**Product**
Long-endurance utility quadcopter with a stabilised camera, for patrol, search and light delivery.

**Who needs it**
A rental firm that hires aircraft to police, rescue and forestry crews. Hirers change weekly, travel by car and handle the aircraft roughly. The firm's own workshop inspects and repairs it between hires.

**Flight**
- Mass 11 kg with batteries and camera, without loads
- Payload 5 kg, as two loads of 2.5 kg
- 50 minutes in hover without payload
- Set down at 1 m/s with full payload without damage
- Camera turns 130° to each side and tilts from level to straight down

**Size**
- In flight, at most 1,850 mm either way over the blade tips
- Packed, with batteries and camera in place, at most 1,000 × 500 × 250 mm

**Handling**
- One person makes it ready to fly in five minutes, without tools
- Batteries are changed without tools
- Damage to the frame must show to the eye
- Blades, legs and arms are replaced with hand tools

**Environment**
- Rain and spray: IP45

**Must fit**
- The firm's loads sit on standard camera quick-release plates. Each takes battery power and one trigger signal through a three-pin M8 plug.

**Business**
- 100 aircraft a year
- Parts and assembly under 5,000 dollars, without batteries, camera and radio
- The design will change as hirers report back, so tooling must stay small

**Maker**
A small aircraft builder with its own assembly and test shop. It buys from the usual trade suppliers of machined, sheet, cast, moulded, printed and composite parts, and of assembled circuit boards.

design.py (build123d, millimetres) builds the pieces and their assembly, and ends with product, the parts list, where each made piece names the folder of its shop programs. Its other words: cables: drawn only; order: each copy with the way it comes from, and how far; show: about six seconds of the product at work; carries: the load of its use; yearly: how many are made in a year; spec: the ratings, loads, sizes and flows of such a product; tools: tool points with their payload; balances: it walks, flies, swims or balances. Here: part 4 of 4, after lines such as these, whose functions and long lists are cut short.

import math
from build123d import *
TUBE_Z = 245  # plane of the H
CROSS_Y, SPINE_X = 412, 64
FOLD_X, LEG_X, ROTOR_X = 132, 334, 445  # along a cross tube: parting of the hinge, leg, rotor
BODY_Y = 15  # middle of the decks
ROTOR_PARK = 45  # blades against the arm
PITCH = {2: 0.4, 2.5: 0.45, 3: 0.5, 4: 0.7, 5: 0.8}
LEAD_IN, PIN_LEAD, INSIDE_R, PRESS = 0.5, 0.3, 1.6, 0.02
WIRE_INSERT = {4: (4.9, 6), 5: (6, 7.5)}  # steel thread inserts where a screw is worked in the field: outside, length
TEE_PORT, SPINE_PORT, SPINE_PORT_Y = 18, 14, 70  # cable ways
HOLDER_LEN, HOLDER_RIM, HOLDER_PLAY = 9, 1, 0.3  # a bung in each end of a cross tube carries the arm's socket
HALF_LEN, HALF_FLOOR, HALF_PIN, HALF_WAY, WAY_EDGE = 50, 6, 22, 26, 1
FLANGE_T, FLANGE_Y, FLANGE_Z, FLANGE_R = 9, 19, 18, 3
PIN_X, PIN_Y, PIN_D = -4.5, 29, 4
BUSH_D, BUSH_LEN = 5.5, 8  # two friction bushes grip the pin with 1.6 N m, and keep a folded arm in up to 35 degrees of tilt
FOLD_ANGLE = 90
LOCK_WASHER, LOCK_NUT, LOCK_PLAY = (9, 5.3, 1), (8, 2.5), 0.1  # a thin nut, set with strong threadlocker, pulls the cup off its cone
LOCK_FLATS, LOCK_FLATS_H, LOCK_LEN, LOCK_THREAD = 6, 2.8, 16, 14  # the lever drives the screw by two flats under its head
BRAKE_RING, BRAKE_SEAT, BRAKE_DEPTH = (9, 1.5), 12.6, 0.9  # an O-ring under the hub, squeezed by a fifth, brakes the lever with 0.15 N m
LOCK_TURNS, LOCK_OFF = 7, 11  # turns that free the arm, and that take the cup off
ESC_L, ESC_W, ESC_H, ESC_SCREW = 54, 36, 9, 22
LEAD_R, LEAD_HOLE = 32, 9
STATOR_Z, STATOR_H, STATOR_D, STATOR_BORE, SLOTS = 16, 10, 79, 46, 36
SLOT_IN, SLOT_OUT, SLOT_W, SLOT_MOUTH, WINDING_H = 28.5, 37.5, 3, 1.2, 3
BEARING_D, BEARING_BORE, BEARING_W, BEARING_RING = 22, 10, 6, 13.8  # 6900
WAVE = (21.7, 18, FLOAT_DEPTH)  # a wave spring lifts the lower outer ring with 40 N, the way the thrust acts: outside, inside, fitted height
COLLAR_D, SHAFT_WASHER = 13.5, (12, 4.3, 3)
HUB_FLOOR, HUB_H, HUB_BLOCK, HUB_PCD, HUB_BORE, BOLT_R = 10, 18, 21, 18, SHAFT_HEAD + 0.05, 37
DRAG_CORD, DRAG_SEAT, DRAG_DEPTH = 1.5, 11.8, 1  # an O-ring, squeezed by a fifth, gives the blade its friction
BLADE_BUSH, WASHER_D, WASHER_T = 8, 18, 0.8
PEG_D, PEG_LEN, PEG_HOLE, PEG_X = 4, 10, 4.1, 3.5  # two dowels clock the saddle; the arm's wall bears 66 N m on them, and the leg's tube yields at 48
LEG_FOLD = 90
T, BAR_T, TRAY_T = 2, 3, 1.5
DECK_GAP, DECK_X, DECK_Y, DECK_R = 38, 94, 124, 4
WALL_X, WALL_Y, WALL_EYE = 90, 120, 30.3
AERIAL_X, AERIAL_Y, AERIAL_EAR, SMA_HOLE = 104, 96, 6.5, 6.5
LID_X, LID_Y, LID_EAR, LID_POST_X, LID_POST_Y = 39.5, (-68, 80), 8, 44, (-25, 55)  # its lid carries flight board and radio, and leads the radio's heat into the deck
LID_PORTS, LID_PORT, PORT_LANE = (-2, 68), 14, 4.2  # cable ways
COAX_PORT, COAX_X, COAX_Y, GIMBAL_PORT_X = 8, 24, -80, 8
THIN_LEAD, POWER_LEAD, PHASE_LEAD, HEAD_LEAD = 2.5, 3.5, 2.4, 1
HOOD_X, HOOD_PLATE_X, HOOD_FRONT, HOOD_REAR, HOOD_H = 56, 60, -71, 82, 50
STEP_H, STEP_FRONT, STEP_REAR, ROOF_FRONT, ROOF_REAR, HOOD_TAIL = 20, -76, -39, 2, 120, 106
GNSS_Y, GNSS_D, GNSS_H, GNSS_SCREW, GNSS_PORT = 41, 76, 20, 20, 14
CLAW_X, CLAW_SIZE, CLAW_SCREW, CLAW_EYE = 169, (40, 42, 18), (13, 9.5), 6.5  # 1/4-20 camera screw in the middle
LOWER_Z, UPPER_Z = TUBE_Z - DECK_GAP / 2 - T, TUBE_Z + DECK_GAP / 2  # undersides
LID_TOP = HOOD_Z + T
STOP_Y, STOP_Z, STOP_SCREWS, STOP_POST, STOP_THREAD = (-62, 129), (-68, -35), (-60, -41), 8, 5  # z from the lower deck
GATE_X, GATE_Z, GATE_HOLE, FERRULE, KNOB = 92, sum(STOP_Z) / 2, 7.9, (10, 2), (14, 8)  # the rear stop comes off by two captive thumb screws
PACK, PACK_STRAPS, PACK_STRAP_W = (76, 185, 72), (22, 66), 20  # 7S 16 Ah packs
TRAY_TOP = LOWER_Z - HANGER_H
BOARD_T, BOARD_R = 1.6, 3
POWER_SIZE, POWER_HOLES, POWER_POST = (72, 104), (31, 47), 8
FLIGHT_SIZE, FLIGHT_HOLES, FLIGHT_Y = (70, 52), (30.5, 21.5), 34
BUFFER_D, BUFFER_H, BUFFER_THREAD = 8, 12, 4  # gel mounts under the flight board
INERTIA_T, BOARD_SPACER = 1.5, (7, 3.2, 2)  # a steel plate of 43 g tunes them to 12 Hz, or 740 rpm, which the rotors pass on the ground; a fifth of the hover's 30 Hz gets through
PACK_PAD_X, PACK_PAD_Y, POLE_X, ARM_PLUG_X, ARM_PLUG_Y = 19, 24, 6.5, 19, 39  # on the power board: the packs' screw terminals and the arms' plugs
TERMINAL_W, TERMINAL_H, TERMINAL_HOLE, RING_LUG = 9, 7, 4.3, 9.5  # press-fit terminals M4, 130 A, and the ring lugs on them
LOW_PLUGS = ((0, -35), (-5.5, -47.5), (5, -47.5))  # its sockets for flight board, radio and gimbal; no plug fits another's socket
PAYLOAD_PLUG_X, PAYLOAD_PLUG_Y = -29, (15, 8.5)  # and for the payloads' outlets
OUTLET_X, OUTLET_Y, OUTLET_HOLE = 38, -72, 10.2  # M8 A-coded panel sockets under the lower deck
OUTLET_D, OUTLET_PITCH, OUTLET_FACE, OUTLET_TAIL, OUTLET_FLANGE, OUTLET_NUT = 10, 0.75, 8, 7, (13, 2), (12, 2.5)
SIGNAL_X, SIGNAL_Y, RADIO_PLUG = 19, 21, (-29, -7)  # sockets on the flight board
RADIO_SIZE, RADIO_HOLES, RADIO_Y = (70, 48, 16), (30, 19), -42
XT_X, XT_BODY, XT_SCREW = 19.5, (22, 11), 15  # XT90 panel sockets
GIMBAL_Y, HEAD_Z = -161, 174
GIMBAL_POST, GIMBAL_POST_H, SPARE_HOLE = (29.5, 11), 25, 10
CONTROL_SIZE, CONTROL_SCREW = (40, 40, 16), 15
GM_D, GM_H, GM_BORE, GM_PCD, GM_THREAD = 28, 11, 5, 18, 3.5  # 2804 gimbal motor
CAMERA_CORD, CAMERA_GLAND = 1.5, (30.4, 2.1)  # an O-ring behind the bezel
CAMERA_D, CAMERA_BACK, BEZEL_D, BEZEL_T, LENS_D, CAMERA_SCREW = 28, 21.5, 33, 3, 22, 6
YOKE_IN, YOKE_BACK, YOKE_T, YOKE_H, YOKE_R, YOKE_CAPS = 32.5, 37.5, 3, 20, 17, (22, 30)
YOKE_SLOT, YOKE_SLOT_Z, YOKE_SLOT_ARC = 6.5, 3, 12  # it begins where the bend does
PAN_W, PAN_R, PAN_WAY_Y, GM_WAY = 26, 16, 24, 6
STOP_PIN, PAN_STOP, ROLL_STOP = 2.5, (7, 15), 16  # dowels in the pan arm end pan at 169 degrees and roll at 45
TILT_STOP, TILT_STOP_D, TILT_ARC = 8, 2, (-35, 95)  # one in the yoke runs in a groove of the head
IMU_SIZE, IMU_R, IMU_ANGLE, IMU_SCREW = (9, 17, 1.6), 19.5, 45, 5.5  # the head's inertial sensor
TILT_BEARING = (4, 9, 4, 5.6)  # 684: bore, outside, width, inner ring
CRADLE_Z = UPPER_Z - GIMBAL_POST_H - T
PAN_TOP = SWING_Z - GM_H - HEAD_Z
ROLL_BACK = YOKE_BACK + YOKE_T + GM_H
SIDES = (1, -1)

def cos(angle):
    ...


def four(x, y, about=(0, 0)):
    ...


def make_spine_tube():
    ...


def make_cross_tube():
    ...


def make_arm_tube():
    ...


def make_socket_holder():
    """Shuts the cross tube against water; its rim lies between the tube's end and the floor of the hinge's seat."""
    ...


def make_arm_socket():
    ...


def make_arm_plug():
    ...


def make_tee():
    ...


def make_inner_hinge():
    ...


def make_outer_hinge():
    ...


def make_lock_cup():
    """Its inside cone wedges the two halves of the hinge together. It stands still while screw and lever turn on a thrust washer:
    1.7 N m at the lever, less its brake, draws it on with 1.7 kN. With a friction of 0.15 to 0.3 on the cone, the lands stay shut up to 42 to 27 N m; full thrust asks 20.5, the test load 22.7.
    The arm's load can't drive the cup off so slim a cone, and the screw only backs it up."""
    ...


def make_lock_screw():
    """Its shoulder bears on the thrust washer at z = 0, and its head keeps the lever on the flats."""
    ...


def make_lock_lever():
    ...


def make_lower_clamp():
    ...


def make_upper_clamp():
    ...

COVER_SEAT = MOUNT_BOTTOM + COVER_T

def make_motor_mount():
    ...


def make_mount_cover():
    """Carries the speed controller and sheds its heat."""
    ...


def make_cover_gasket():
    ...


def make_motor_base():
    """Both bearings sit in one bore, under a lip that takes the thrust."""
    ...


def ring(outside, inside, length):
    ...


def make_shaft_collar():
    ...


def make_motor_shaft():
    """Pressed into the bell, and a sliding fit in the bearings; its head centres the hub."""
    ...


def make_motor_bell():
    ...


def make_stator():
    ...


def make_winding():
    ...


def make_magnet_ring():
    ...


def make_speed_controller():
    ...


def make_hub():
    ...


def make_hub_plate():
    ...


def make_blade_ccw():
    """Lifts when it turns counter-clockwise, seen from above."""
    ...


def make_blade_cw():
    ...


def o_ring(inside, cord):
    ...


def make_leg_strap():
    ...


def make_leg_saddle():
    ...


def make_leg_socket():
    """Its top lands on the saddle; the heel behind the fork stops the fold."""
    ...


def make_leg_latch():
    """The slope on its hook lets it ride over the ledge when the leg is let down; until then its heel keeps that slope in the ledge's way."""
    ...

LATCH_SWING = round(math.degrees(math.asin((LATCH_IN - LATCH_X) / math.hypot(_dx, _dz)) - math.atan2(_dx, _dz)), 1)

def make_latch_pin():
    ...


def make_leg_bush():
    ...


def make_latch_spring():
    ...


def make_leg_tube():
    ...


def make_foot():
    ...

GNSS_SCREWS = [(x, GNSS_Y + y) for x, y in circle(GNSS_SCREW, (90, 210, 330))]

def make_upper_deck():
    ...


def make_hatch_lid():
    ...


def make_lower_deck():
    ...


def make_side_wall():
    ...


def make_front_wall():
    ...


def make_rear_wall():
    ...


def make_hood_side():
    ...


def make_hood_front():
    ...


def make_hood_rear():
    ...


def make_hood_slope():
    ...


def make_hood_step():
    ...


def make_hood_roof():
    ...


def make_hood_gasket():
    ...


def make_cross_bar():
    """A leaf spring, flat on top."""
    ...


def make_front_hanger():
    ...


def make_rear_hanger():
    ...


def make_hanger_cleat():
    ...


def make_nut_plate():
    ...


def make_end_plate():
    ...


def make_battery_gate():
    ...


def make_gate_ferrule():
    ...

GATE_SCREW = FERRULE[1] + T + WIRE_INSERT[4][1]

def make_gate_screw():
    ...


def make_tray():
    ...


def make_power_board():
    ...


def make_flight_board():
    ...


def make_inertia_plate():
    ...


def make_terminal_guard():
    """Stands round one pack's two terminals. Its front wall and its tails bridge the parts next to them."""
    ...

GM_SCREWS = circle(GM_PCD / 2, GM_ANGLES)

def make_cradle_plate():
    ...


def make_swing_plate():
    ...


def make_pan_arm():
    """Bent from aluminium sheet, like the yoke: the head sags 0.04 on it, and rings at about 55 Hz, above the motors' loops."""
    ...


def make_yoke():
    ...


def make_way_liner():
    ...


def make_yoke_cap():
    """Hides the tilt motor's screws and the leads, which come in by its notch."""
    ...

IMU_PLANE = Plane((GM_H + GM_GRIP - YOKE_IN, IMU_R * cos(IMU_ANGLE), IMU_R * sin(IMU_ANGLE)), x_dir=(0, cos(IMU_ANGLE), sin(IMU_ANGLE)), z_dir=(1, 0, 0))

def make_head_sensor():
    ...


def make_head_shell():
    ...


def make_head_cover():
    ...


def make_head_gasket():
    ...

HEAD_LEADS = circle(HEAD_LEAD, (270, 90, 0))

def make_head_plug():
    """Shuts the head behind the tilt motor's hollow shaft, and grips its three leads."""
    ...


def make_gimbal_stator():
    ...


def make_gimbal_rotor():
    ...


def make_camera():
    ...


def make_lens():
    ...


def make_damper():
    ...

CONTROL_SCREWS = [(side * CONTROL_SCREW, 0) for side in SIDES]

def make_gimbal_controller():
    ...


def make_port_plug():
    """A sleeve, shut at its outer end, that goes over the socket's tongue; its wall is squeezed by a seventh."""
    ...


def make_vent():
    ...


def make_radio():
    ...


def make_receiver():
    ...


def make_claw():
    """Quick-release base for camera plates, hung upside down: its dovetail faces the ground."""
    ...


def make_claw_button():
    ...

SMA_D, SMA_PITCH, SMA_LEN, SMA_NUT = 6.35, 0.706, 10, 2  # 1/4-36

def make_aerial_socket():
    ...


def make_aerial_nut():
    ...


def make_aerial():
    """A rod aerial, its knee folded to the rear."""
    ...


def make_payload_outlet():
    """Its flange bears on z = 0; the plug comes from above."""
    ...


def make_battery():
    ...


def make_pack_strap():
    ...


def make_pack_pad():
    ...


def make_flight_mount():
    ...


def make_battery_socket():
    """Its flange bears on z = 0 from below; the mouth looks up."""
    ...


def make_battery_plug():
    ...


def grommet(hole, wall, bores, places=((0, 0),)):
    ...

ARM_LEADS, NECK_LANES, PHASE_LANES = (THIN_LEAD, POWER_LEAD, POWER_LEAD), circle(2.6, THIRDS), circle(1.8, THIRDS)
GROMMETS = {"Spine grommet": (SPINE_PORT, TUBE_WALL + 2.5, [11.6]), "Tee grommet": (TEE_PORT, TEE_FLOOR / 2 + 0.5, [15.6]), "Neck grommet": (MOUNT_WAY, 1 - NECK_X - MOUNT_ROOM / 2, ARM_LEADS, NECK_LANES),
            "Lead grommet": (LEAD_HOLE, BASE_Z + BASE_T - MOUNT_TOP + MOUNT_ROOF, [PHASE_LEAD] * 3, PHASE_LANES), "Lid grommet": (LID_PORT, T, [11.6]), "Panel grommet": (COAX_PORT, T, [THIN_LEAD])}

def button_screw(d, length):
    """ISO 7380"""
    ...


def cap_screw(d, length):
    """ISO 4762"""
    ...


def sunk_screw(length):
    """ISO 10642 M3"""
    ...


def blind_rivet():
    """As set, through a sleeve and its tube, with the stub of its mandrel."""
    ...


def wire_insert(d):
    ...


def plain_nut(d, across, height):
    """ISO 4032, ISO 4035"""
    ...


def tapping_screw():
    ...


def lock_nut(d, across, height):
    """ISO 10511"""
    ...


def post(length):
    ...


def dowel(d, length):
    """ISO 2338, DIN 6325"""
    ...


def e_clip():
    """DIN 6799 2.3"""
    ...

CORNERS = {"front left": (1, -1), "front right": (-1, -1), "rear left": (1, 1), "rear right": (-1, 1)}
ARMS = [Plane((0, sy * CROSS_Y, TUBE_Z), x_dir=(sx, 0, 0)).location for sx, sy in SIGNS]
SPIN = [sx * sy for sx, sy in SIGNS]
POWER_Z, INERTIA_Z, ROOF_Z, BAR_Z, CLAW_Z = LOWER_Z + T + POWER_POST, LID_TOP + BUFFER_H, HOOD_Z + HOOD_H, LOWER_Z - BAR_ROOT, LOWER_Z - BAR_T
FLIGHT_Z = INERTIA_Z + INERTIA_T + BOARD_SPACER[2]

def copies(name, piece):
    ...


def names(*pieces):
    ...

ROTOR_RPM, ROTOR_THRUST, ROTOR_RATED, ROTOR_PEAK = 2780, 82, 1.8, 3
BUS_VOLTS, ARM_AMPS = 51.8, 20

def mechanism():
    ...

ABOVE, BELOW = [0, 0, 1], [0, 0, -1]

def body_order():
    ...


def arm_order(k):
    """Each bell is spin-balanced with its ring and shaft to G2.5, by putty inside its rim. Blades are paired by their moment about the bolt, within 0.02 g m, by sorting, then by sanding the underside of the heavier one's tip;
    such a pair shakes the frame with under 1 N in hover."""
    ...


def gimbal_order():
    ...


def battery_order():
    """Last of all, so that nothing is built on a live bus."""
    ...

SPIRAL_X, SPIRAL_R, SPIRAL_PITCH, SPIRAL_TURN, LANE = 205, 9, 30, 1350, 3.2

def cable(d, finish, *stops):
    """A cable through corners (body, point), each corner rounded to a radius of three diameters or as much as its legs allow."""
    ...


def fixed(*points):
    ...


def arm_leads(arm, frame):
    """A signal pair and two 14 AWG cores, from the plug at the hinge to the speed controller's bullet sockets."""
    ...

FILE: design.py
def harness():
    red, black, white = "red plastic", "black rubber", "white plastic"
    power, flight, over = POWER_Z + BOARD_T, FLIGHT_Z + BOARD_T + 4, FLIGHT_Z + 18
    front_port, aside, level = LID_PORTS[0], PORT_LANE * cos(30), LID_TOP + RADIO_SIZE[2] / 2  # six leads lie round a seventh in that port
    leads = []
    for (corner, (sx, sy)), frame in zip(CORNERS.items(), ARMS):
        arm, port, y = f"{corner} arm", BODY_Y + sy * SPINE_PORT_Y, sy * CROSS_Y
        for d, finish, lane in ((POWER_LEAD, red, 1), (POWER_LEAD, black, -1), (THIN_LEAD, white, 0)):
            z = TUBE_Z + LANE * lane
            if lane:
                x, edge = sx * ARM_PLUG_X + 2.5 * lane * sy, BODY_Y + sy * ARM_PLUG_Y
                start = fixed((x, edge, power + 2.6), (x, port, power + 2.6), (sx * (SPINE_X - 24), port, z))
            else:
                socket, hole = FLIGHT_Y + sy * SIGNAL_Y, LID_PORTS[sy > 0] + PORT_LANE / 2
                start = fixed((sx * SIGNAL_X, socket, flight), (sx * SIGNAL_X, socket, over), (sx * aside, hole, over), (sx * aside, hole, z + 4), *([(sx * aside, port, z)] if sy < 0 else []), (sx * (SPINE_X - 24), port, z))
            leads.append(cable(d, finish, *start, *fixed((sx * SPINE_X, port, z), (sx * SPINE_X, y, z), (sx * (FOLD_X - HALF_FLOOR - HOLDER_LEN), y, z))))
        leads += arm_leads(arm, frame)
        for dx, dy in PHASE_LANES:
            z = TUBE_Z + COVER_SEAT + ESC_H / 2 - dx
            leads.append(cable(PHASE_LEAD, black, *[(arm, (sx * (ROTOR_X + x), y + dy, h)) for x, h in ((ESC_W / 2, z), (LEAD_R + dx, z), (LEAD_R + dx, TUBE_Z + STATOR_Z - WINDING_H))]))
    wall, top = BODY_Y + WALL_Y, TRAY_TOP + PACK[2]
    for side in SIDES:
        for pole, finish in ((1, red), (-1, black)):
            x = side * XT_X + 5 * pole
            leads.append(cable(4.5, finish, *fixed((x, STOP_Y[1] - 12, top), (x, STOP_Y[1] - 12, top + 18), (x, wall + 34, top + 18), (x, wall + 34, TUBE_Z), (x, wall + 16, TUBE_Z))))
            pad = side * PACK_PAD_X + POLE_X * pole
            leads.append(cable(4.5, finish, *fixed((x, wall - 15, TUBE_Z), (x, wall - 32, TUBE_Z), (pad, wall - 52, TUBE_Z + 11), (pad, BODY_Y + PACK_PAD_Y + 24, TUBE_Z + 11),
                                                  (pad, BODY_Y + PACK_PAD_Y + 10, power + TERMINAL_H + 2), (pad, BODY_Y + PACK_PAD_Y, power + TERMINAL_H + 2))))
        radio, down = (side * aside, RADIO_Y + RADIO_SIZE[1] / 2, level), (side * aside, front_port - PORT_LANE / 2)
        leads.append(cable(THIN_LEAD, black, *fixed(radio, (*down, level), (*down, TUBE_Z + 11), (side * COAX_X, COAX_Y, TUBE_Z + 11), (side * COAX_X, COAX_Y, LOWER_Z - 18),
                                              (side * 70, COAX_Y - 4, LOWER_Z - 34), (side * AERIAL_X, BODY_Y - AERIAL_Y, LOWER_Z - 36), (side * AERIAL_X, BODY_Y - AERIAL_Y, LOWER_Z - 14))))
    for side, plug, lane in zip(SIDES, PAYLOAD_PLUG_Y, (-3, -6)):
        x, z = PAYLOAD_PLUG_X + lane, TUBE_Z + 8
        leads.append(cable(3, black, *fixed((PAYLOAD_PLUG_X, BODY_Y + plug, power + 6), (PAYLOAD_PLUG_X, BODY_Y + plug, z), (x, BODY_Y + plug - 16, z), (x, LID_POST_Y[0] - 12, z),
                                           (side * OUTLET_X, OUTLET_Y, z), (side * OUTLET_X, OUTLET_Y, LOWER_Z + T + OUTLET_TAIL))))
    back, (to_flight, to_radio, to_gimbal), serial = RADIO_Y + RADIO_SIZE[1] / 2, ((x, BODY_Y + y) for x, y in LOW_PLUGS), (RADIO_PLUG[0], FLIGHT_Y + RADIO_PLUG[1])
    leads += [
        cable(2.5, black, *fixed((*to_flight, power + 4), (*to_flight, TUBE_Z + 3), (0, front_port + PORT_LANE, UPPER_Z - 4), (0, front_port + PORT_LANE, over), (0, FLIGHT_Y - SIGNAL_Y, over + 2), (0, FLIGHT_Y - SIGNAL_Y, flight))),
        cable(2, red, *fixed((*to_radio, power + 4), (*to_radio, TUBE_Z + 3), (0, front_port - PORT_LANE, UPPER_Z - 4), (0, front_port - PORT_LANE, level), (0, back, level))),
        cable(2, white, *fixed((*serial, flight), (*serial, over), (-22, front_port + 4, over), (-22, front_port - 4, level), (-22, back, level))),
        cable(3, black, *fixed((0, FLIGHT_Y + SIGNAL_Y, flight), (0, FLIGHT_Y + SIGNAL_Y, over + 6), (36, FLIGHT_Y + SIGNAL_Y + 8, over + 6), (40, BODY_Y + 8, over + 6),
                               (0, BODY_Y, over + 6), (0, GNSS_Y, ROOF_Z - 10), (0, GNSS_Y, ROOF_Z + T))),  # a loop, to plug it in with the hood held aside
        cable(THIN_LEAD, black, *fixed((*to_gimbal, power + 6), (*to_gimbal, TUBE_Z + 4), (GIMBAL_PORT_X, BODY_Y - WALL_Y + 15, TUBE_Z), (GIMBAL_PORT_X, GIMBAL_Y + CONTROL_SIZE[1] / 2, TUBE_Z))),
        cable(THIN_LEAD, white, *fixed((0, back, level + 4), (0, front_port, level + 4), (0, front_port, TUBE_Z + 8), (-GIMBAL_PORT_X, BODY_Y - WALL_Y + 15, TUBE_Z),
                                       (-GIMBAL_PORT_X, GIMBAL_Y + CONTROL_SIZE[1] / 2, TUBE_Z)))]

    def head(body, *points):
        return [(body, (x, GIMBAL_Y + y, HEAD_Z + z)) for x, y, z in points]

    under, behind, inside, flank = PAN_TOP - YOKE_T - 1, ROLL_BACK + YOKE_T + 2, YOKE_BACK - 1.2, -YOKE_IN - YOKE_T - 1.2
    start, slot = CRADLE_Z + T - HEAD_Z, YOKE_BACK - YOKE_R + 1.5
    for lane, hole in zip((-0.5, 0.5, 0), HEAD_LEADS):  # each motor has a phase lead and an encoder lead, the camera a power lead and a video lead; the last is the head's inertial sensor's
        down = head("frame", (lane, 0, start), (lane, 0.1, PAN_TOP + GM_H))
        to_roll = head("pan", *[(lane, y, z) for y, z in ((0, under), (PAN_WAY_Y - 2, under), (PAN_WAY_Y + 2, PAN_TOP + 2), (behind - 9, PAN_TOP + 2), (behind, PAN_TOP - 9), (behind, lane))])
        to_tilt = head("roll", (lane, inside, lane), (YOKE_R - YOKE_IN - 5, inside, lane), (3 - YOKE_IN, slot + 4, YOKE_SLOT_Z + lane), (flank, slot - 2, YOKE_SLOT_Z + lane), (flank, 0, lane))
        plug = head("tilt", (1 - YOKE_IN + GM_H / 2, *hole))
        if lane:
            leads += [cable(1, black, *head("frame", (2, lane, start), (2, lane, PAN_TOP + GM_H + 4), (3.5, lane, PAN_TOP + GM_H))),
                      cable(1, black, *down, *to_roll, *head("pan", (lane, ROLL_BACK, 2))),
                      cable(1, black, *down, *to_roll, *to_tilt, *head("roll", (-YOKE_IN + 1, lane, 2))),
                      cable(1, black, *down, *to_roll, *to_tilt, *plug, *head("tilt", (-CAMERA_D / 2, *hole)))]
        else:
            sensor = IMU_PLANE.from_local_coords((0, 0, IMU_SIZE[2] + 1))
            leads.append(cable(1, white, *down, *to_roll, *to_tilt, *plug, *head("tilt", (sensor.X, *hole), tuple(sensor))))
    return leads


# ---------------------------------------------------------------- the list of pieces

BLACK, PAINTED, CARBON = "#38383a anodised", "#38383a paint", "#414143 plastic"
AL, AL_STRONG, LAMINATE = "aluminium 6061-T6", "aluminium 7075-T6", "phenolic laminate"


def made(material, finish, *pieces):
    return {piece: {"folder": piece.lower().replace(" ", "_"), "material": material, "finish": finish} for piece in pieces}


def standard(name, finish, *pieces):
    return {piece: {"bought": name, "finish": finish} for piece in pieces}


def unit(name, material, finish, grams, *threads, **more):
    return {"bought": name, "material": material, "finish": finish, "grams": grams, **({"threads": list(threads)} if threads else {}), **more}


def tapped(d, points, z0, z1, male=False, pitch=None):
    return [{"male": male, "d": d, "pitch": pitch or PITCH[d], "from": [x, y, z0], "to": [x, y, z1]} for x, y in points]


def tapped_ends(length, deep):
    return *tapped(3, [(0, 0)], 0, deep), *tapped(3, [(0, 0)], length, length - deep)


def standoff(length):
    return unit(f"hexagon standoff M3 x {length}, female-female, 5.5 across flats, aluminium", "aluminium", BLACK, round(0.055 * length, 1), *tapped_ends(length, min(length / 2, 8)))


def piece_list():
    dark, bright, centre = "blackened steel", "stainless steel", [(0, 0)]
    motor = "frameless outrunner motor 8110, 100 KV, 36 slots, 42 poles, 52 V, 19 A continuous, 32 A peak"
    gimbal_motor = "brushless gimbal motor 2804, hollow shaft, with bearings and magnetic encoder, 12 V"
    outlet = "circular connector M8 A, 3 pins, panel, rear mount, sealed, 60 V, 3 A"
    captive = "captive knurled thumb screw M4 with press-in ferrule"
    claw, camera = "camera quick-release base, 50 kg", "block camera, 10x zoom, sealed front, 12 V 3 W"
    return {
        **made(AL, "#414143 anodised", "Spine tube", "Cross tube", "Arm tube"),
        **made(AL_STRONG, "#414143 anodised", "Leg tube"),
        **made(AL, "#414143 anodised", "Upper deck", "Hatch lid", "Battery gate"),
        **made(AL, BLACK, "Tee", "Lower clamp", "Upper clamp", "Lock lever", "Motor bell", "Leg saddle", "Leg socket", "Front hanger", "Rear hanger", "Hanger cleat", "Tray"),
        **made(AL, "black anodised", "Motor base"),
        **made(AL, "aluminium", "Shaft collar"),
        **made(AL_STRONG, BLACK, "Inner hinge", "Outer hinge", "Hub", "Hub plate", "Leg latch", "Lock cup", "Cross bar"),
        **made("aluminium A356", "#d8d8d2 paint", "Motor mount"),  # light enamel, on which a crack shows
        **made("aluminium 5052-H32", BLACK, "Mount cover", "Pan arm", "Yoke"),
        **made("stainless steel 303", bright, "Motor shaft"),
        **made("stainless steel 304", PAINTED, "Leg strap"),
        **made("stainless steel 304", bright, "Nut plate", "Inertia plate"),
        "Lock screw": {**made("alloy steel 42CrMo4", dark, "Lock screw")["Lock screw"], "threads": tapped(5, centre, LOCK_THREAD - LOCK_LEN, -LOCK_LEN, True)},
        **made("rubber EPDM", "black rubber", "Cover gasket"),
        **made("stainless spring steel 301", bright, "Latch spring"),
        **made("brass C360", "brass", "Latch pin"),
        **made("PA6-GF30", CARBON, "Blade CCW", "Blade CW"),
        **made(LAMINATE, CARBON, "Lower deck", "Side wall", "Front wall", "Rear wall", "Hood side", "Hood front", "Hood rear", "Hood slope", "Hood step", "Hood roof",
               "End plate", "Cradle plate", "Swing plate"),
        **made("PA12", CARBON, "Yoke cap", "Head shell", "Head cover", "Socket holder", "Terminal guard"),
        **made("foam", "black rubber", "Hood gasket", "Head gasket"),  # closed-cell EPDM, self-adhesive
        **made("FR4", "green", "Power board", "Flight board"),
        # Screws in metal go in with medium threadlocker, but for those of locks and gate, which run greased in steel inserts. Those into the body, the mounts and the head have sealant under their heads.
        **standard("ISO7380 M3x5", dark, "Power screw", "Flight screw"),
        **standard("ISO7380 M3x6", dark, "Controller screw", "Socket screw", "Receiver screw", "Radio screw", "End plate screw", "Gimbal controller screw"),
        **standard("ISO7380 M3x8", dark, "Deck screw", "Cover screw", "Post screw", "Hood screw", "Gimbal post screw", "Deck post screw", "Tray screw", "Board screw"),
        **standard("ISO7380 M3x10", dark, "Cleat screw", "Lid screw"),
        **standard("ISO7380 M3x12", dark, "Bar screw"),
        **standard("ISO10642 M3x10", dark, "Hanger screw"),
        **standard("ISO7380 M3x30", dark, "Deck bolt"),
        **standard("ISO7380 M4x10", dark, "Base screw", "Shaft screw"),
        **standard("ISO7380 M4x10", bright, "Release screw"),
        **standard("ISO7380 M4x20", bright, "Leg screw"),
        **standard("ISO7380 M5x18", bright, "Blade bolt"),
        **standard("ISO4762 M2x5", dark, "Stator screw", "Rotor screw", "Camera screw", "Pan stop screw"),
        **standard("ISO4762 M2x6", dark, "Arm screw"),
        **standard("ISO4032 M2", dark, "Pan stop nut"),
        **standard("ISO4762 M2.5x8", dark, "Strap screw"),
        **standard("ISO4762 M3x10", dark, "Tee clamp screw", "Inner clamp screw", "Outer clamp screw", "Mount clamp screw"),
        **standard("ISO4762 M3x22", dark, "Hub screw"),
        **standard("ISO4035 M5", bright, "Lock retainer"),
        **standard("TAPPING 2.2x6.5", dark, "Head screw", "Sensor screw"),
        **standard("ISO10511 M4", bright, "Leg nut"),
        **standard("DIN6799 2.3", dark, "Latch clip"),
        **standard("ORING 8x1.5", "black rubber", "Drag ring"),
        **standard("ORING 9x1.5", "black rubber", "Lock ring"),
        **standard("ORING 28x1.5", "black rubber", "Camera ring"),
        **standard("ISO2338 4x8", dark, "Tilt pin"),
        **standard("ISO2338 4x10", bright, "Saddle pin"),
        **standard("ISO2338 2.5x14", dark, "Pan stop pin"),
        **standard("ISO2338 2.5x16", dark, "Roll stop pin"),
        **standard("ISO2338 2x6", dark, "Tilt stop pin"),
        **{name: unit("blind rivet 3.2 x 6, dome, closed end, stainless steel, grip 1.5 to 3.5", bright, dark, 0.5, set=True) for name in ("Tee rivet", "Spine rivet", "Inner rivet", "Outer rivet", "Mount rivet")},
        **{name: unit(f"{kind} wire thread insert M{d} x {WIRE_INSERT[d][1]}, DIN 8140", bright, bright, 0.1 * d, *tapped(d, centre, 0, -WIRE_INSERT[d][1]),
                      *tapped(WIRE_INSERT[d][0], centre, 0, -WIRE_INSERT[d][1], True, PITCH[d])) for name, d, kind in (("Lock insert", 5, "free-running"), ("Gate insert", 4, "screw-locking"))},
        "Lock washer": unit("thrust washer 5.3 x 9 x 1, hardened, greased", bright, bright, 0.3),
        "Vent": unit("self-adhesive vent patch 26 mm, water-repellent mesh, 260 rayl, IP55", "polyester", "black plastic", 0.1),
        "Board spacer": unit("nylon spacer 3.2 x 7 x 2", "PA6", "black plastic", 0.1),
        "Head plug": unit("slit silicone sealing plug for a hole of 6 mm, three bores of 1", "silicone", "black rubber", 0.1, flexible=True),
        "Port plug": unit("silicone sealing plug for USB-C", "silicone", "black rubber", 0.2, flexible=True),
        "Wave spring": unit("wave spring washer for bearings of 22 mm, free height 2, 40 N at 1", "spring steel", "steel", 0.2),
        "Leg bush": unit("flanged plain bush 4 x 5.5 x 3, flange 9.5, plastic", "PA6", "black plastic", 0.1),
        "Way liner": unit("flanged nylon sleeve 5 x 6 x 2.8, flange 8", "PA6", "black plastic", 0.05),
        "Gate ferrule": unit(captive, bright, bright, 1.5),
        "Gate screw": unit(captive, "stainless steel, aluminium knob", BLACK, 4.5, *tapped(4, centre, -FERRULE[1] - T, -GATE_SCREW, True)),
        "Arm socket": unit("keyed latching socket, 2 x 30 A and 2 signal contacts, sealed", "PA6, brass contacts", "black plastic", 2),
        "Arm plug": unit("keyed latching plug, 2 x 30 A and 2 signal contacts, sealed", "PA6, brass contacts", "black plastic", 3),
        "Head sensor": unit("inertial sensor module for gimbals, 6 axes, 3.3 V, plugged lead", "FR4", "green", 1),
        **standard("BEARING 6900", "steel", "Bearing outer ring", "Bearing inner ring"),
        **standard("BEARING 684", "steel", "Tilt outer ring", "Tilt inner ring"),
        "Release washer": unit("large washer ISO7093 M4, 12 x 1", bright, bright, 0.8),
        "Shaft washer": unit("thick washer 4.3 x 12 x 3, hardened steel, zinc plated", "hardened steel", "zinc steel", 2.3),
        "Hinge pin": unit("hardened dowel pin 4 m6 x 36, steel, DIN 6325", "hardened steel", dark, 3.5),
        "Hinge bush": unit("friction bush (torque insert) 4 x 5.5 x 8, 0.8 N m on a hardened pin, greased", "spring steel", "steel", 0.7),
        "Blade bush": unit("round spacer 5.2 x 8 x 8, stainless steel", bright, bright, 1.8),
        "Blade washer": unit("acetal thrust washer 8.2 x 18 x 0.8", "acetal", "black plastic", 0.25),
        **{name: unit(f"slit rubber grommet for a hole of {hole} mm, bore {' + '.join(f'{d:g}' for d in bores)}, groove {wall:g} wide", "rubber", "black rubber", round(0.005 * hole * (wall + 4), 1), flexible=True)
           for name, (hole, wall, bores, *_) in GROMMETS.items()},
        "Battery pad": unit("self-adhesive EPDM foam pad 25 x 25 x 9", "foam", "black rubber", 0.8),
        "Damper": unit("silicone gimbal damper 15 x 8, with pull tail", "silicone", "#4a4a4c rubber", 1.8, flexible=True),
        "Foot": unit("rubber end cap for 10 mm tube", "rubber", "#333333 rubber", 2),
        "Stator": unit(motor, "laminated silicon steel", "#202020 paint", 85),
        "Winding": unit(motor, "copper, varnished", "#2a1a12 paint", 70),
        "Magnet ring": unit(motor, "steel ring with neodymium magnets", PAINTED, 80),
        "Speed controller": unit("sensorless field-oriented speed controller, 6 to 14 cells, 60 A, current limit set to 32 A, potted, PWM input, plugged leads", "aluminium case", "black paint", 60, *tapped(3, [(0, ESC_SCREW), (0, -ESC_SCREW)], 0, 6)),
        "Battery": unit("lithium polymer pack 7S, 25.9 V 16 Ah 15C, with protection, thermistor and balance lead", "lithium cells in shrink film", "#303032 plastic", 2150),
        "Battery strap": unit("hook-and-loop battery strap 20 x 500", "fabric", "#303032 fabric", 9, flexible=True),
        "Battery socket": unit("XT90 panel socket, 90 A", "PA6, brass contacts", "yellow plastic", 12, *tapped(3, [(XT_SCREW, 0), (-XT_SCREW, 0)], 0, -5)),
        "Battery plug": unit("XT90-S anti-spark plug, 90 A", "PA6, brass contacts", "yellow plastic", 9),
        "Radio": unit("encrypted control and video radio, air unit, 12 V 6 W", "aluminium case", "black paint", 95, *tapped(3, four(*RADIO_HOLES), 0, 6)),
        "Receiver": unit("RTK satellite receiver with compass, motor-enable button and base gasket, 5 V 1 W", "ABS case", "#2e2e30 plastic", 100, *tapped(3, [(x, y - GNSS_Y) for x, y in GNSS_SCREWS], 0, 6)),
        "Aerial": unit("folding rod aerial 2.4 GHz, SMA", "TPE sheath", CARBON, 18, *tapped(SMA_D, centre, 0, SMA_LEN - T - SMA_NUT, pitch=SMA_PITCH)),
        "Aerial socket": unit("SMA bulkhead socket on a coaxial lead", "brass", "brass", 4, *tapped(SMA_D, centre, 0, SMA_LEN, True, SMA_PITCH)),
        "Aerial nut": unit("SMA nut 1/4-36", "brass", "brass", 0.5, *tapped(SMA_D, centre, 0, SMA_NUT, pitch=SMA_PITCH)),
        "Payload outlet": unit(outlet, "brass, nickel plated", "nickel", 5.6, *tapped(OUTLET_D, centre, 0, OUTLET_FACE, True, OUTLET_PITCH)),
        "Outlet nut": unit(outlet, "brass, nickel plated", "nickel", 1, *tapped(OUTLET_D, centre, 0, OUTLET_NUT[1], pitch=OUTLET_PITCH)),
        "Quick release": unit(claw, "aluminium", BLACK, 52, *tapped(4, four(*CLAW_SCREW), 0, -7)),
        "Release button": unit(claw, "aluminium", "#b0232a paint", 1),
        "Step post": standoff(STEP_H),
        "Roof post": standoff(HOOD_H),
        "Gimbal post": standoff(GIMBAL_POST_H),
        "Power post": standoff(POWER_POST),
        "Deck post": standoff(DECK_GAP),
        "Flight mount": unit("silicone gel buffer mount 8 x 12 M3, 0.1 N/mm, two tapped holes", "brass ends, bonded to silicone gel", "black rubber", 2, *tapped_ends(BUFFER_H, BUFFER_THREAD)),
        "Gimbal controller": unit("three-axis gimbal controller for a sensor in the head, 24 V 18 W, 12 V out for motors and camera, sealed case and sockets", "aluminium case", BLACK, 38, *tapped(3, CONTROL_SCREWS, 0, 6)),
        "Gimbal stator": unit(gimbal_motor, "aluminium, steel and copper", BLACK, 19, *tapped(2, GM_SCREWS, 0, GM_THREAD)),
        "Gimbal rotor": unit(gimbal_motor, "aluminium and steel", BLACK, 14, *tapped(2, GM_SCREWS, GM_H, GM_H - GM_THREAD)),
        "Camera": unit(camera, "aluminium case", "#1c1c1e paint", 75, *[{"male": False, "d": 2, "pitch": PITCH[2], "from": [0, CAMERA_BACK, side * CAMERA_SCREW], "to": [0, CAMERA_BACK - 4, side * CAMERA_SCREW]} for side in SIDES]),
        "Lens": unit(camera, "glass", "#30363c plastic", 2),
    }


def show():
    def rotors(angle):
        return {f"{corner} rotor": angle * spin for corner, spin in zip(CORNERS, SPIN)}

    def all_four(joint, value):
        return {f"{corner} {joint}": value for corner in CORNERS}

    blades = {f"{corner} blade {j + 1}": 90 * sy * (-1, 1)[j] for corner, (sx, sy) in CORNERS.items() for j in range(2)}
    return [{"move": {**rotors(720), "tilt": 60, "pan": -70}, "seconds": 1.3, "steady": True},
            {"move": {**rotors(1620), "tilt": 25, "pan": 90, "roll": 25}, "seconds": 1.5, "steady": True},
            {"move": {**rotors(2160 - ROTOR_PARK), "tilt": 0, "pan": 0, "roll": 0}, "seconds": 1.2},
            {"move": {**blades, **all_four("lock", 360 * LOCK_TURNS), **all_four("latch", LATCH_SWING)}, "seconds": 1},
            {"move": {**all_four("arm", FOLD_ANGLE), **all_four("leg", LEG_FOLD)}, "seconds": 1.2}]


if __name__ == "__main__":
    assembly = Compound(children=[
        *copies("Spine tube", make_spine_tube()),  # Spine tube
        *copies("Cross tube", make_cross_tube()),  # Cross tube
        *copies("Spine grommet", grommet(*GROMMETS["Spine grommet"])),  # Spine grommet
        *copies("Tee", make_tee()),  # Tee
        *copies("Tee clamp screw", cap_screw(3, 10)),  # Tee clamp screw
        *copies("Tee rivet", blind_rivet()),  # Tee rivet
        *copies("Spine rivet", blind_rivet()),  # Spine rivet
        *copies("Tee grommet", grommet(*GROMMETS["Tee grommet"])),  # Tee grommet
        *copies("Socket holder", make_socket_holder()),  # Socket holder
        *copies("Arm socket", make_arm_socket()),  # Arm socket
        *copies("Arm plug", make_arm_plug()),  # Arm plug
        *copies("Inner hinge", make_inner_hinge()),  # Inner hinge
        *copies("Inner clamp screw", cap_screw(3, 10)),  # Inner clamp screw
        *copies("Inner rivet", blind_rivet()),  # Inner rivet
        *copies("Lock insert", wire_insert(5)),  # Lock insert
        *copies("Hinge pin", dowel(PIN_D, 2 * FLANGE_Z)),  # Hinge pin
        *copies("Outer hinge", make_outer_hinge()),  # Outer hinge
        *copies("Outer clamp screw", cap_screw(3, 10)),  # Outer clamp screw
        *copies("Outer rivet", blind_rivet()),  # Outer rivet
        *copies("Hinge bush", ring(BUSH_D, PIN_D - PRESS, BUSH_LEN)),  # Hinge bush
        *copies("Lock cup", make_lock_cup()),  # Lock cup
        *copies("Lock lever", make_lock_lever()),  # Lock lever
        *copies("Lock washer", ring(*LOCK_WASHER)),  # Lock washer
        *copies("Lock ring", o_ring(*BRAKE_RING)),  # Lock ring
        *copies("Lock retainer", plain_nut(5, *LOCK_NUT)),  # Lock retainer
        *copies("Lock screw", make_lock_screw()),  # Lock screw
        *copies("Arm tube", make_arm_tube()),  # Arm tube
        *copies("Motor mount", make_motor_mount()),  # Motor mount
        *copies("Mount clamp screw", cap_screw(3, 10)),  # Mount clamp screw
        *copies("Mount rivet", blind_rivet()),  # Mount rivet
        *copies("Neck grommet", grommet(*GROMMETS["Neck grommet"])),  # Neck grommet
        *copies("Lead grommet", grommet(*GROMMETS["Lead grommet"])),  # Lead grommet
        *copies("Mount cover", make_mount_cover()),  # Mount cover
        *copies("Cover gasket", make_cover_gasket()),  # Cover gasket
        *copies("Cover screw", button_screw(3, 8)),  # Cover screw
        *copies("Speed controller", make_speed_controller()),  # Speed controller
        *copies("Controller screw", button_screw(3, 6)),  # Controller screw
        *copies("Motor base", make_motor_base()),  # Motor base
        *copies("Base screw", button_screw(4, 10)),  # Base screw
        *copies("Stator", make_stator()),  # Stator
        *copies("Winding", make_winding()),  # Winding
        *copies("Bearing outer ring", ring(BEARING_D, BEARING_RING, BEARING_W)),  # Bearing outer ring
        *copies("Bearing inner ring", ring(BEARING_RING, BEARING_BORE, BEARING_W)),  # Bearing inner ring
        *copies("Wave spring", ring(*WAVE)),  # Wave spring
        *copies("Motor bell", make_motor_bell()),  # Motor bell
        *copies("Magnet ring", make_magnet_ring()),  # Magnet ring
        *copies("Motor shaft", make_motor_shaft()),  # Motor shaft
        *copies("Shaft collar", make_shaft_collar()),  # Shaft collar
        *copies("Shaft washer", ring(*SHAFT_WASHER)),  # Shaft washer
        *copies("Shaft screw", button_screw(4, 10)),  # Shaft screw
        *copies("Hub", make_hub()),  # Hub
        *copies("Hub screw", cap_screw(3, 22)),  # Hub screw
        *copies("Hub plate", make_hub_plate()),  # Hub plate
        *copies("Blade CCW", make_blade_ccw()),  # Blade CCW
        *copies("Blade CW", make_blade_cw()),  # Blade CW
        *copies("Blade bush", ring(BLADE_BUSH, 5.2, HUB_H - HUB_FLOOR)),  # Blade bush
        *copies("Blade washer", ring(WASHER_D, BLADE_BUSH + 0.2, WASHER_T)),  # Blade washer
        *copies("Drag ring", o_ring(BLADE_BUSH, DRAG_CORD)),  # Drag ring
        *copies("Blade bolt", button_screw(5, 18)),  # Blade bolt
        *copies("Leg strap", make_leg_strap()),  # Leg strap
        *copies("Strap screw", cap_screw(2.5, 8)),  # Strap screw
        *copies("Leg saddle", make_leg_saddle()),  # Leg saddle
        *copies("Leg socket", make_leg_socket()),  # Leg socket
        *copies("Leg tube", make_leg_tube()),  # Leg tube
        *copies("Foot", make_foot()),  # Foot
        *copies("Leg screw", button_screw(4, 20)),  # Leg screw
        *copies("Leg nut", lock_nut(4, 7, 5)),  # Leg nut
        *copies("Leg bush", make_leg_bush()),  # Leg bush
        *copies("Saddle pin", dowel(PEG_D, PEG_LEN)),  # Saddle pin
        *copies("Leg latch", make_leg_latch()),  # Leg latch
        *copies("Latch pin", make_latch_pin()),  # Latch pin
        *copies("Latch clip", e_clip()),  # Latch clip
        *copies("Latch spring", make_latch_spring()),  # Latch spring
        *copies("Lower clamp", make_lower_clamp()),  # Lower clamp
        *copies("Upper clamp", make_upper_clamp()),  # Upper clamp
        *copies("Lower deck", make_lower_deck()),  # Lower deck
        *copies("Vent", make_vent()),  # Vent
        *copies("Upper deck", make_upper_deck()),  # Upper deck
        *copies("Deck bolt", button_screw(3, 30)),  # Deck bolt
        *copies("Deck screw", button_screw(3, 8)),  # Deck screw
        *copies("Bar screw", button_screw(3, 12)),  # Bar screw
        *copies("Side wall", make_side_wall()),  # Side wall
        *copies("Front wall", make_front_wall()),  # Front wall
        *copies("Rear wall", make_rear_wall()),  # Rear wall
        *copies("Battery socket", make_battery_socket()),  # Battery socket
        *copies("Socket screw", button_screw(3, 6)),  # Socket screw
        *copies("Battery plug", make_battery_plug()),  # Battery plug
        *copies("Hood gasket", make_hood_gasket()),  # Hood gasket
        *copies("Hood side", make_hood_side()),  # Hood side
        *copies("Hood front", make_hood_front()),  # Hood front
        *copies("Hood rear", make_hood_rear()),  # Hood rear
        *copies("Hood slope", make_hood_slope()),  # Hood slope
        *copies("Hood step", make_hood_step()),  # Hood step
        *copies("Hood roof", make_hood_roof()),  # Hood roof
        *copies("Step post", post(STEP_H)),  # Step post
        *copies("Roof post", post(HOOD_H)),  # Roof post
        *copies("Post screw", button_screw(3, 8)),  # Post screw
        *copies("Hood screw", button_screw(3, 8)),  # Hood screw
        *copies("Receiver", make_receiver()),  # Receiver
        *copies("Receiver screw", button_screw(3, 6)),  # Receiver screw
        *copies("Power board", make_power_board()),  # Power board
        *copies("Terminal guard", make_terminal_guard()),  # Terminal guard
        *copies("Power post", post(POWER_POST)),  # Power post
        *copies("Power screw", button_screw(3, 5)),  # Power screw
        *copies("Flight board", make_flight_board()),  # Flight board
        *copies("Deck post", post(DECK_GAP)),  # Deck post

        *copies("Deck post screw", button_screw(3, 8)),  # Deck post screw
        *copies("Hatch lid", make_hatch_lid()),  # Hatch lid
        *copies("Lid screw", button_screw(3, 10)),  # Lid screw
        *copies("Lid grommet", grommet(*GROMMETS["Lid grommet"])),  # Lid grommet
        *copies("Panel grommet", grommet(*GROMMETS["Panel grommet"])),  # Panel grommet
        *copies("Flight mount", make_flight_mount()),  # Flight mount
        *copies("Flight screw", button_screw(3, 5)),  # Flight screw
        *copies("Inertia plate", make_inertia_plate()),  # Inertia plate
        *copies("Board spacer", ring(*BOARD_SPACER)),  # Board spacer
        *copies("Board screw", button_screw(3, 8)),  # Board screw
        *copies("Radio", make_radio()),  # Radio
        *copies("Radio screw", button_screw(3, 6)),  # Radio screw
        *copies("Aerial socket", make_aerial_socket()),  # Aerial socket
        *copies("Aerial nut", make_aerial_nut()),  # Aerial nut
        *copies("Aerial", make_aerial()),  # Aerial
        *copies("Payload outlet", make_payload_outlet()),  # Payload outlet
        *copies("Outlet nut", plain_nut(OUTLET_D, *OUTLET_NUT)),  # Outlet nut
        *copies("Cross bar", make_cross_bar()),  # Cross bar
        *copies("Quick release", make_claw()),  # Quick release
        *copies("Release button", make_claw_button()),  # Release button
        *copies("Release washer", ring(12, 4.3, 1)),  # Release washer
        *copies("Release screw", button_screw(4, 10)),  # Release screw
        *copies("Front hanger", make_front_hanger()),  # Front hanger
        *copies("Rear hanger", make_rear_hanger()),  # Rear hanger
        *copies("Hanger screw", sunk_screw(10)),  # Hanger screw
        *copies("Hanger cleat", make_hanger_cleat()),  # Hanger cleat
        *copies("Nut plate", make_nut_plate()),  # Nut plate
        *copies("Cleat screw", button_screw(3, 10)),  # Cleat screw
        *copies("Tray", make_tray()),  # Tray
        *copies("Tray screw", button_screw(3, 8)),  # Tray screw
        *copies("End plate", make_end_plate()),  # End plate
        *copies("End plate screw", button_screw(3, 6)),  # End plate screw
        *copies("Battery gate", make_battery_gate()),  # Battery gate
        *copies("Gate insert", wire_insert(4)),  # Gate insert
        *copies("Gate ferrule", make_gate_ferrule()),  # Gate ferrule
        *copies("Gate screw", make_gate_screw()),  # Gate screw
        *copies("Battery", make_battery()),  # Battery
        *copies("Battery strap", make_pack_strap()),  # Battery strap
        *copies("Battery pad", make_pack_pad()),  # Battery pad
        *copies("Gimbal post", post(GIMBAL_POST_H)),  # Gimbal post
        *copies("Gimbal post screw", button_screw(3, 8)),  # Gimbal post screw
        *copies("Cradle plate", make_cradle_plate()),  # Cradle plate
        *copies("Gimbal controller", make_gimbal_controller()),  # Gimbal controller
        *copies("Port plug", make_port_plug()),  # Port plug
        *copies("Gimbal controller screw", button_screw(3, 6)),  # Gimbal controller screw
        *copies("Damper", make_damper()),  # Damper
        *copies("Swing plate", make_swing_plate()),  # Swing plate
        *copies("Gimbal stator", make_gimbal_stator()),  # Gimbal stator
        *copies("Gimbal rotor", make_gimbal_rotor()),  # Gimbal rotor
        *copies("Stator screw", cap_screw(2, 5)),  # Stator screw
        *copies("Rotor screw", cap_screw(2, 5)),  # Rotor screw
        *copies("Arm screw", cap_screw(2, 6)),  # Arm screw
        *copies("Pan stop screw", cap_screw(2, 5)),  # Pan stop screw
        *copies("Pan stop nut", plain_nut(2, 4, 1.6)),  # Pan stop nut
        *copies("Pan stop pin", dowel(STOP_PIN, 14)),  # Pan stop pin
        *copies("Roll stop pin", dowel(STOP_PIN, 16)),  # Roll stop pin
        *copies("Tilt stop pin", dowel(TILT_STOP_D, 6)),  # Tilt stop pin
        *copies("Pan arm", make_pan_arm()),  # Pan arm
        *copies("Yoke", make_yoke()),  # Yoke
        *copies("Way liner", make_way_liner()),  # Way liner
        *copies("Yoke cap", make_yoke_cap()),  # Yoke cap
        *copies("Head shell", make_head_shell()),  # Head shell
        *copies("Head gasket", make_head_gasket()),  # Head gasket
        *copies("Head plug", make_head_plug()),  # Head plug
        *copies("Camera ring", o_ring(CAMERA_D, CAMERA_CORD)),  # Camera ring
        *copies("Head cover", make_head_cover()),  # Head cover
        *copies("Head screw", tapping_screw()),  # Head screw
        *copies("Camera", make_camera()),  # Camera
        *copies("Lens", make_lens()),  # Lens
        *copies("Head sensor", make_head_sensor()),  # Head sensor
        *copies("Sensor screw", tapping_screw()),  # Sensor screw
        *copies("Camera screw", cap_screw(2, 5)),  # Camera screw
        *copies("Tilt outer ring", ring(TILT_BEARING[1], TILT_BEARING[3], TILT_BEARING[2])),  # Tilt outer ring
        *copies("Tilt inner ring", ring(TILT_BEARING[3], TILT_BEARING[0], TILT_BEARING[2])),  # Tilt inner ring
        *copies("Tilt pin", dowel(TILT_BEARING[0], 8)),  # Tilt pin
    ])

product = {
    "name": "Long-endurance utility quadcopter",
    "yearly": 100,
    "balances": True,
    "pieces": piece_list(),
    **mechanism(),
    "tools": [{"on": f"Quick release-{n + 1}", "at": [side * CLAW_X, BODY_Y, CLAW_Z - CLAW_SIZE[2]], "payload_kg": 2.5} for n, side in enumerate(SIDES)],
    # Bus: two 7S packs in series, 51.8 V (58.8 V full), 18 A in hover, 29 A with payload, 81 A at the controllers' limit and 94 A for seconds on packs sagged to 44 V, by XT90 plugs and 10 AWG leads with ring lugs
    # to the power board's guarded terminals of 130 A, its 100 A of fuses and its shunt, which is read at its pads. It measures each pack's voltage. Its suppressor clamps at 97 V, and all that hangs on the bus there bears 100 V.
    # Rotors: each has a sensorless controller in its mount, fed through a 25 A fuse by a 14 AWG pair (7 A loaded, 20 A at peak), with a signal pair from the flight board,
    # both by a plug at the hinge; three phase leads rise to the winding.
    # 12 V 0.8 A feeds the radio. 24 V 1 A, from a converter and fuse of its own, feeds the gimbal controller (18 W), which drives the three gimbal motors, reads their encoders
    # and the inertial sensor in the head, and feeds the camera through the hollow shafts.
    # 5 V 1 A: two converters, each behind its fuse and diode, feed the flight board (3.3 V for processor, two inertial sensors, barometer and log memory) and, through it, the receiver and compass.
    # Radio: a serial lead to the flight board, a data lead to the gimbal, a coaxial lead to each aerial. Its 6 W go through paste and lid into the upper deck, under the rotors' wash, for about 15 K.
    # Stop: a gate passes the four throttle signals only while the processor keeps pulsing a watchdog, which it begins after the receiver's button is pressed on the ground and ends at the remote stop;
    # either battery plug opens the bus. There are no brakes or fans.
    # Payloads: for each quick-release base an outlet under the lower deck gives the bus through a 2 A fuse, and a servo signal from the flight board through 10 k and a 4.7 V clamp,
    # which bear the bus on that pin for good.
    "cables": harness(),
    "order": [*body_order(), *[step for k in range(len(CORNERS)) for step in arm_order(k)], *gimbal_order(), *battery_order()],
    "show": show(),
    "carries": [{"on": [base], "newtons": 25} for base in names("Quick release")],
    "spec": {"grams": 11000, "volts": BUS_VOLTS, "watts": 910, "run_hours": 0.83, "ip": 45, "loads": [{"on": hub, "newtons": ROTOR_THRUST, "way": ABOVE} for hub in names("Hub")]},
}
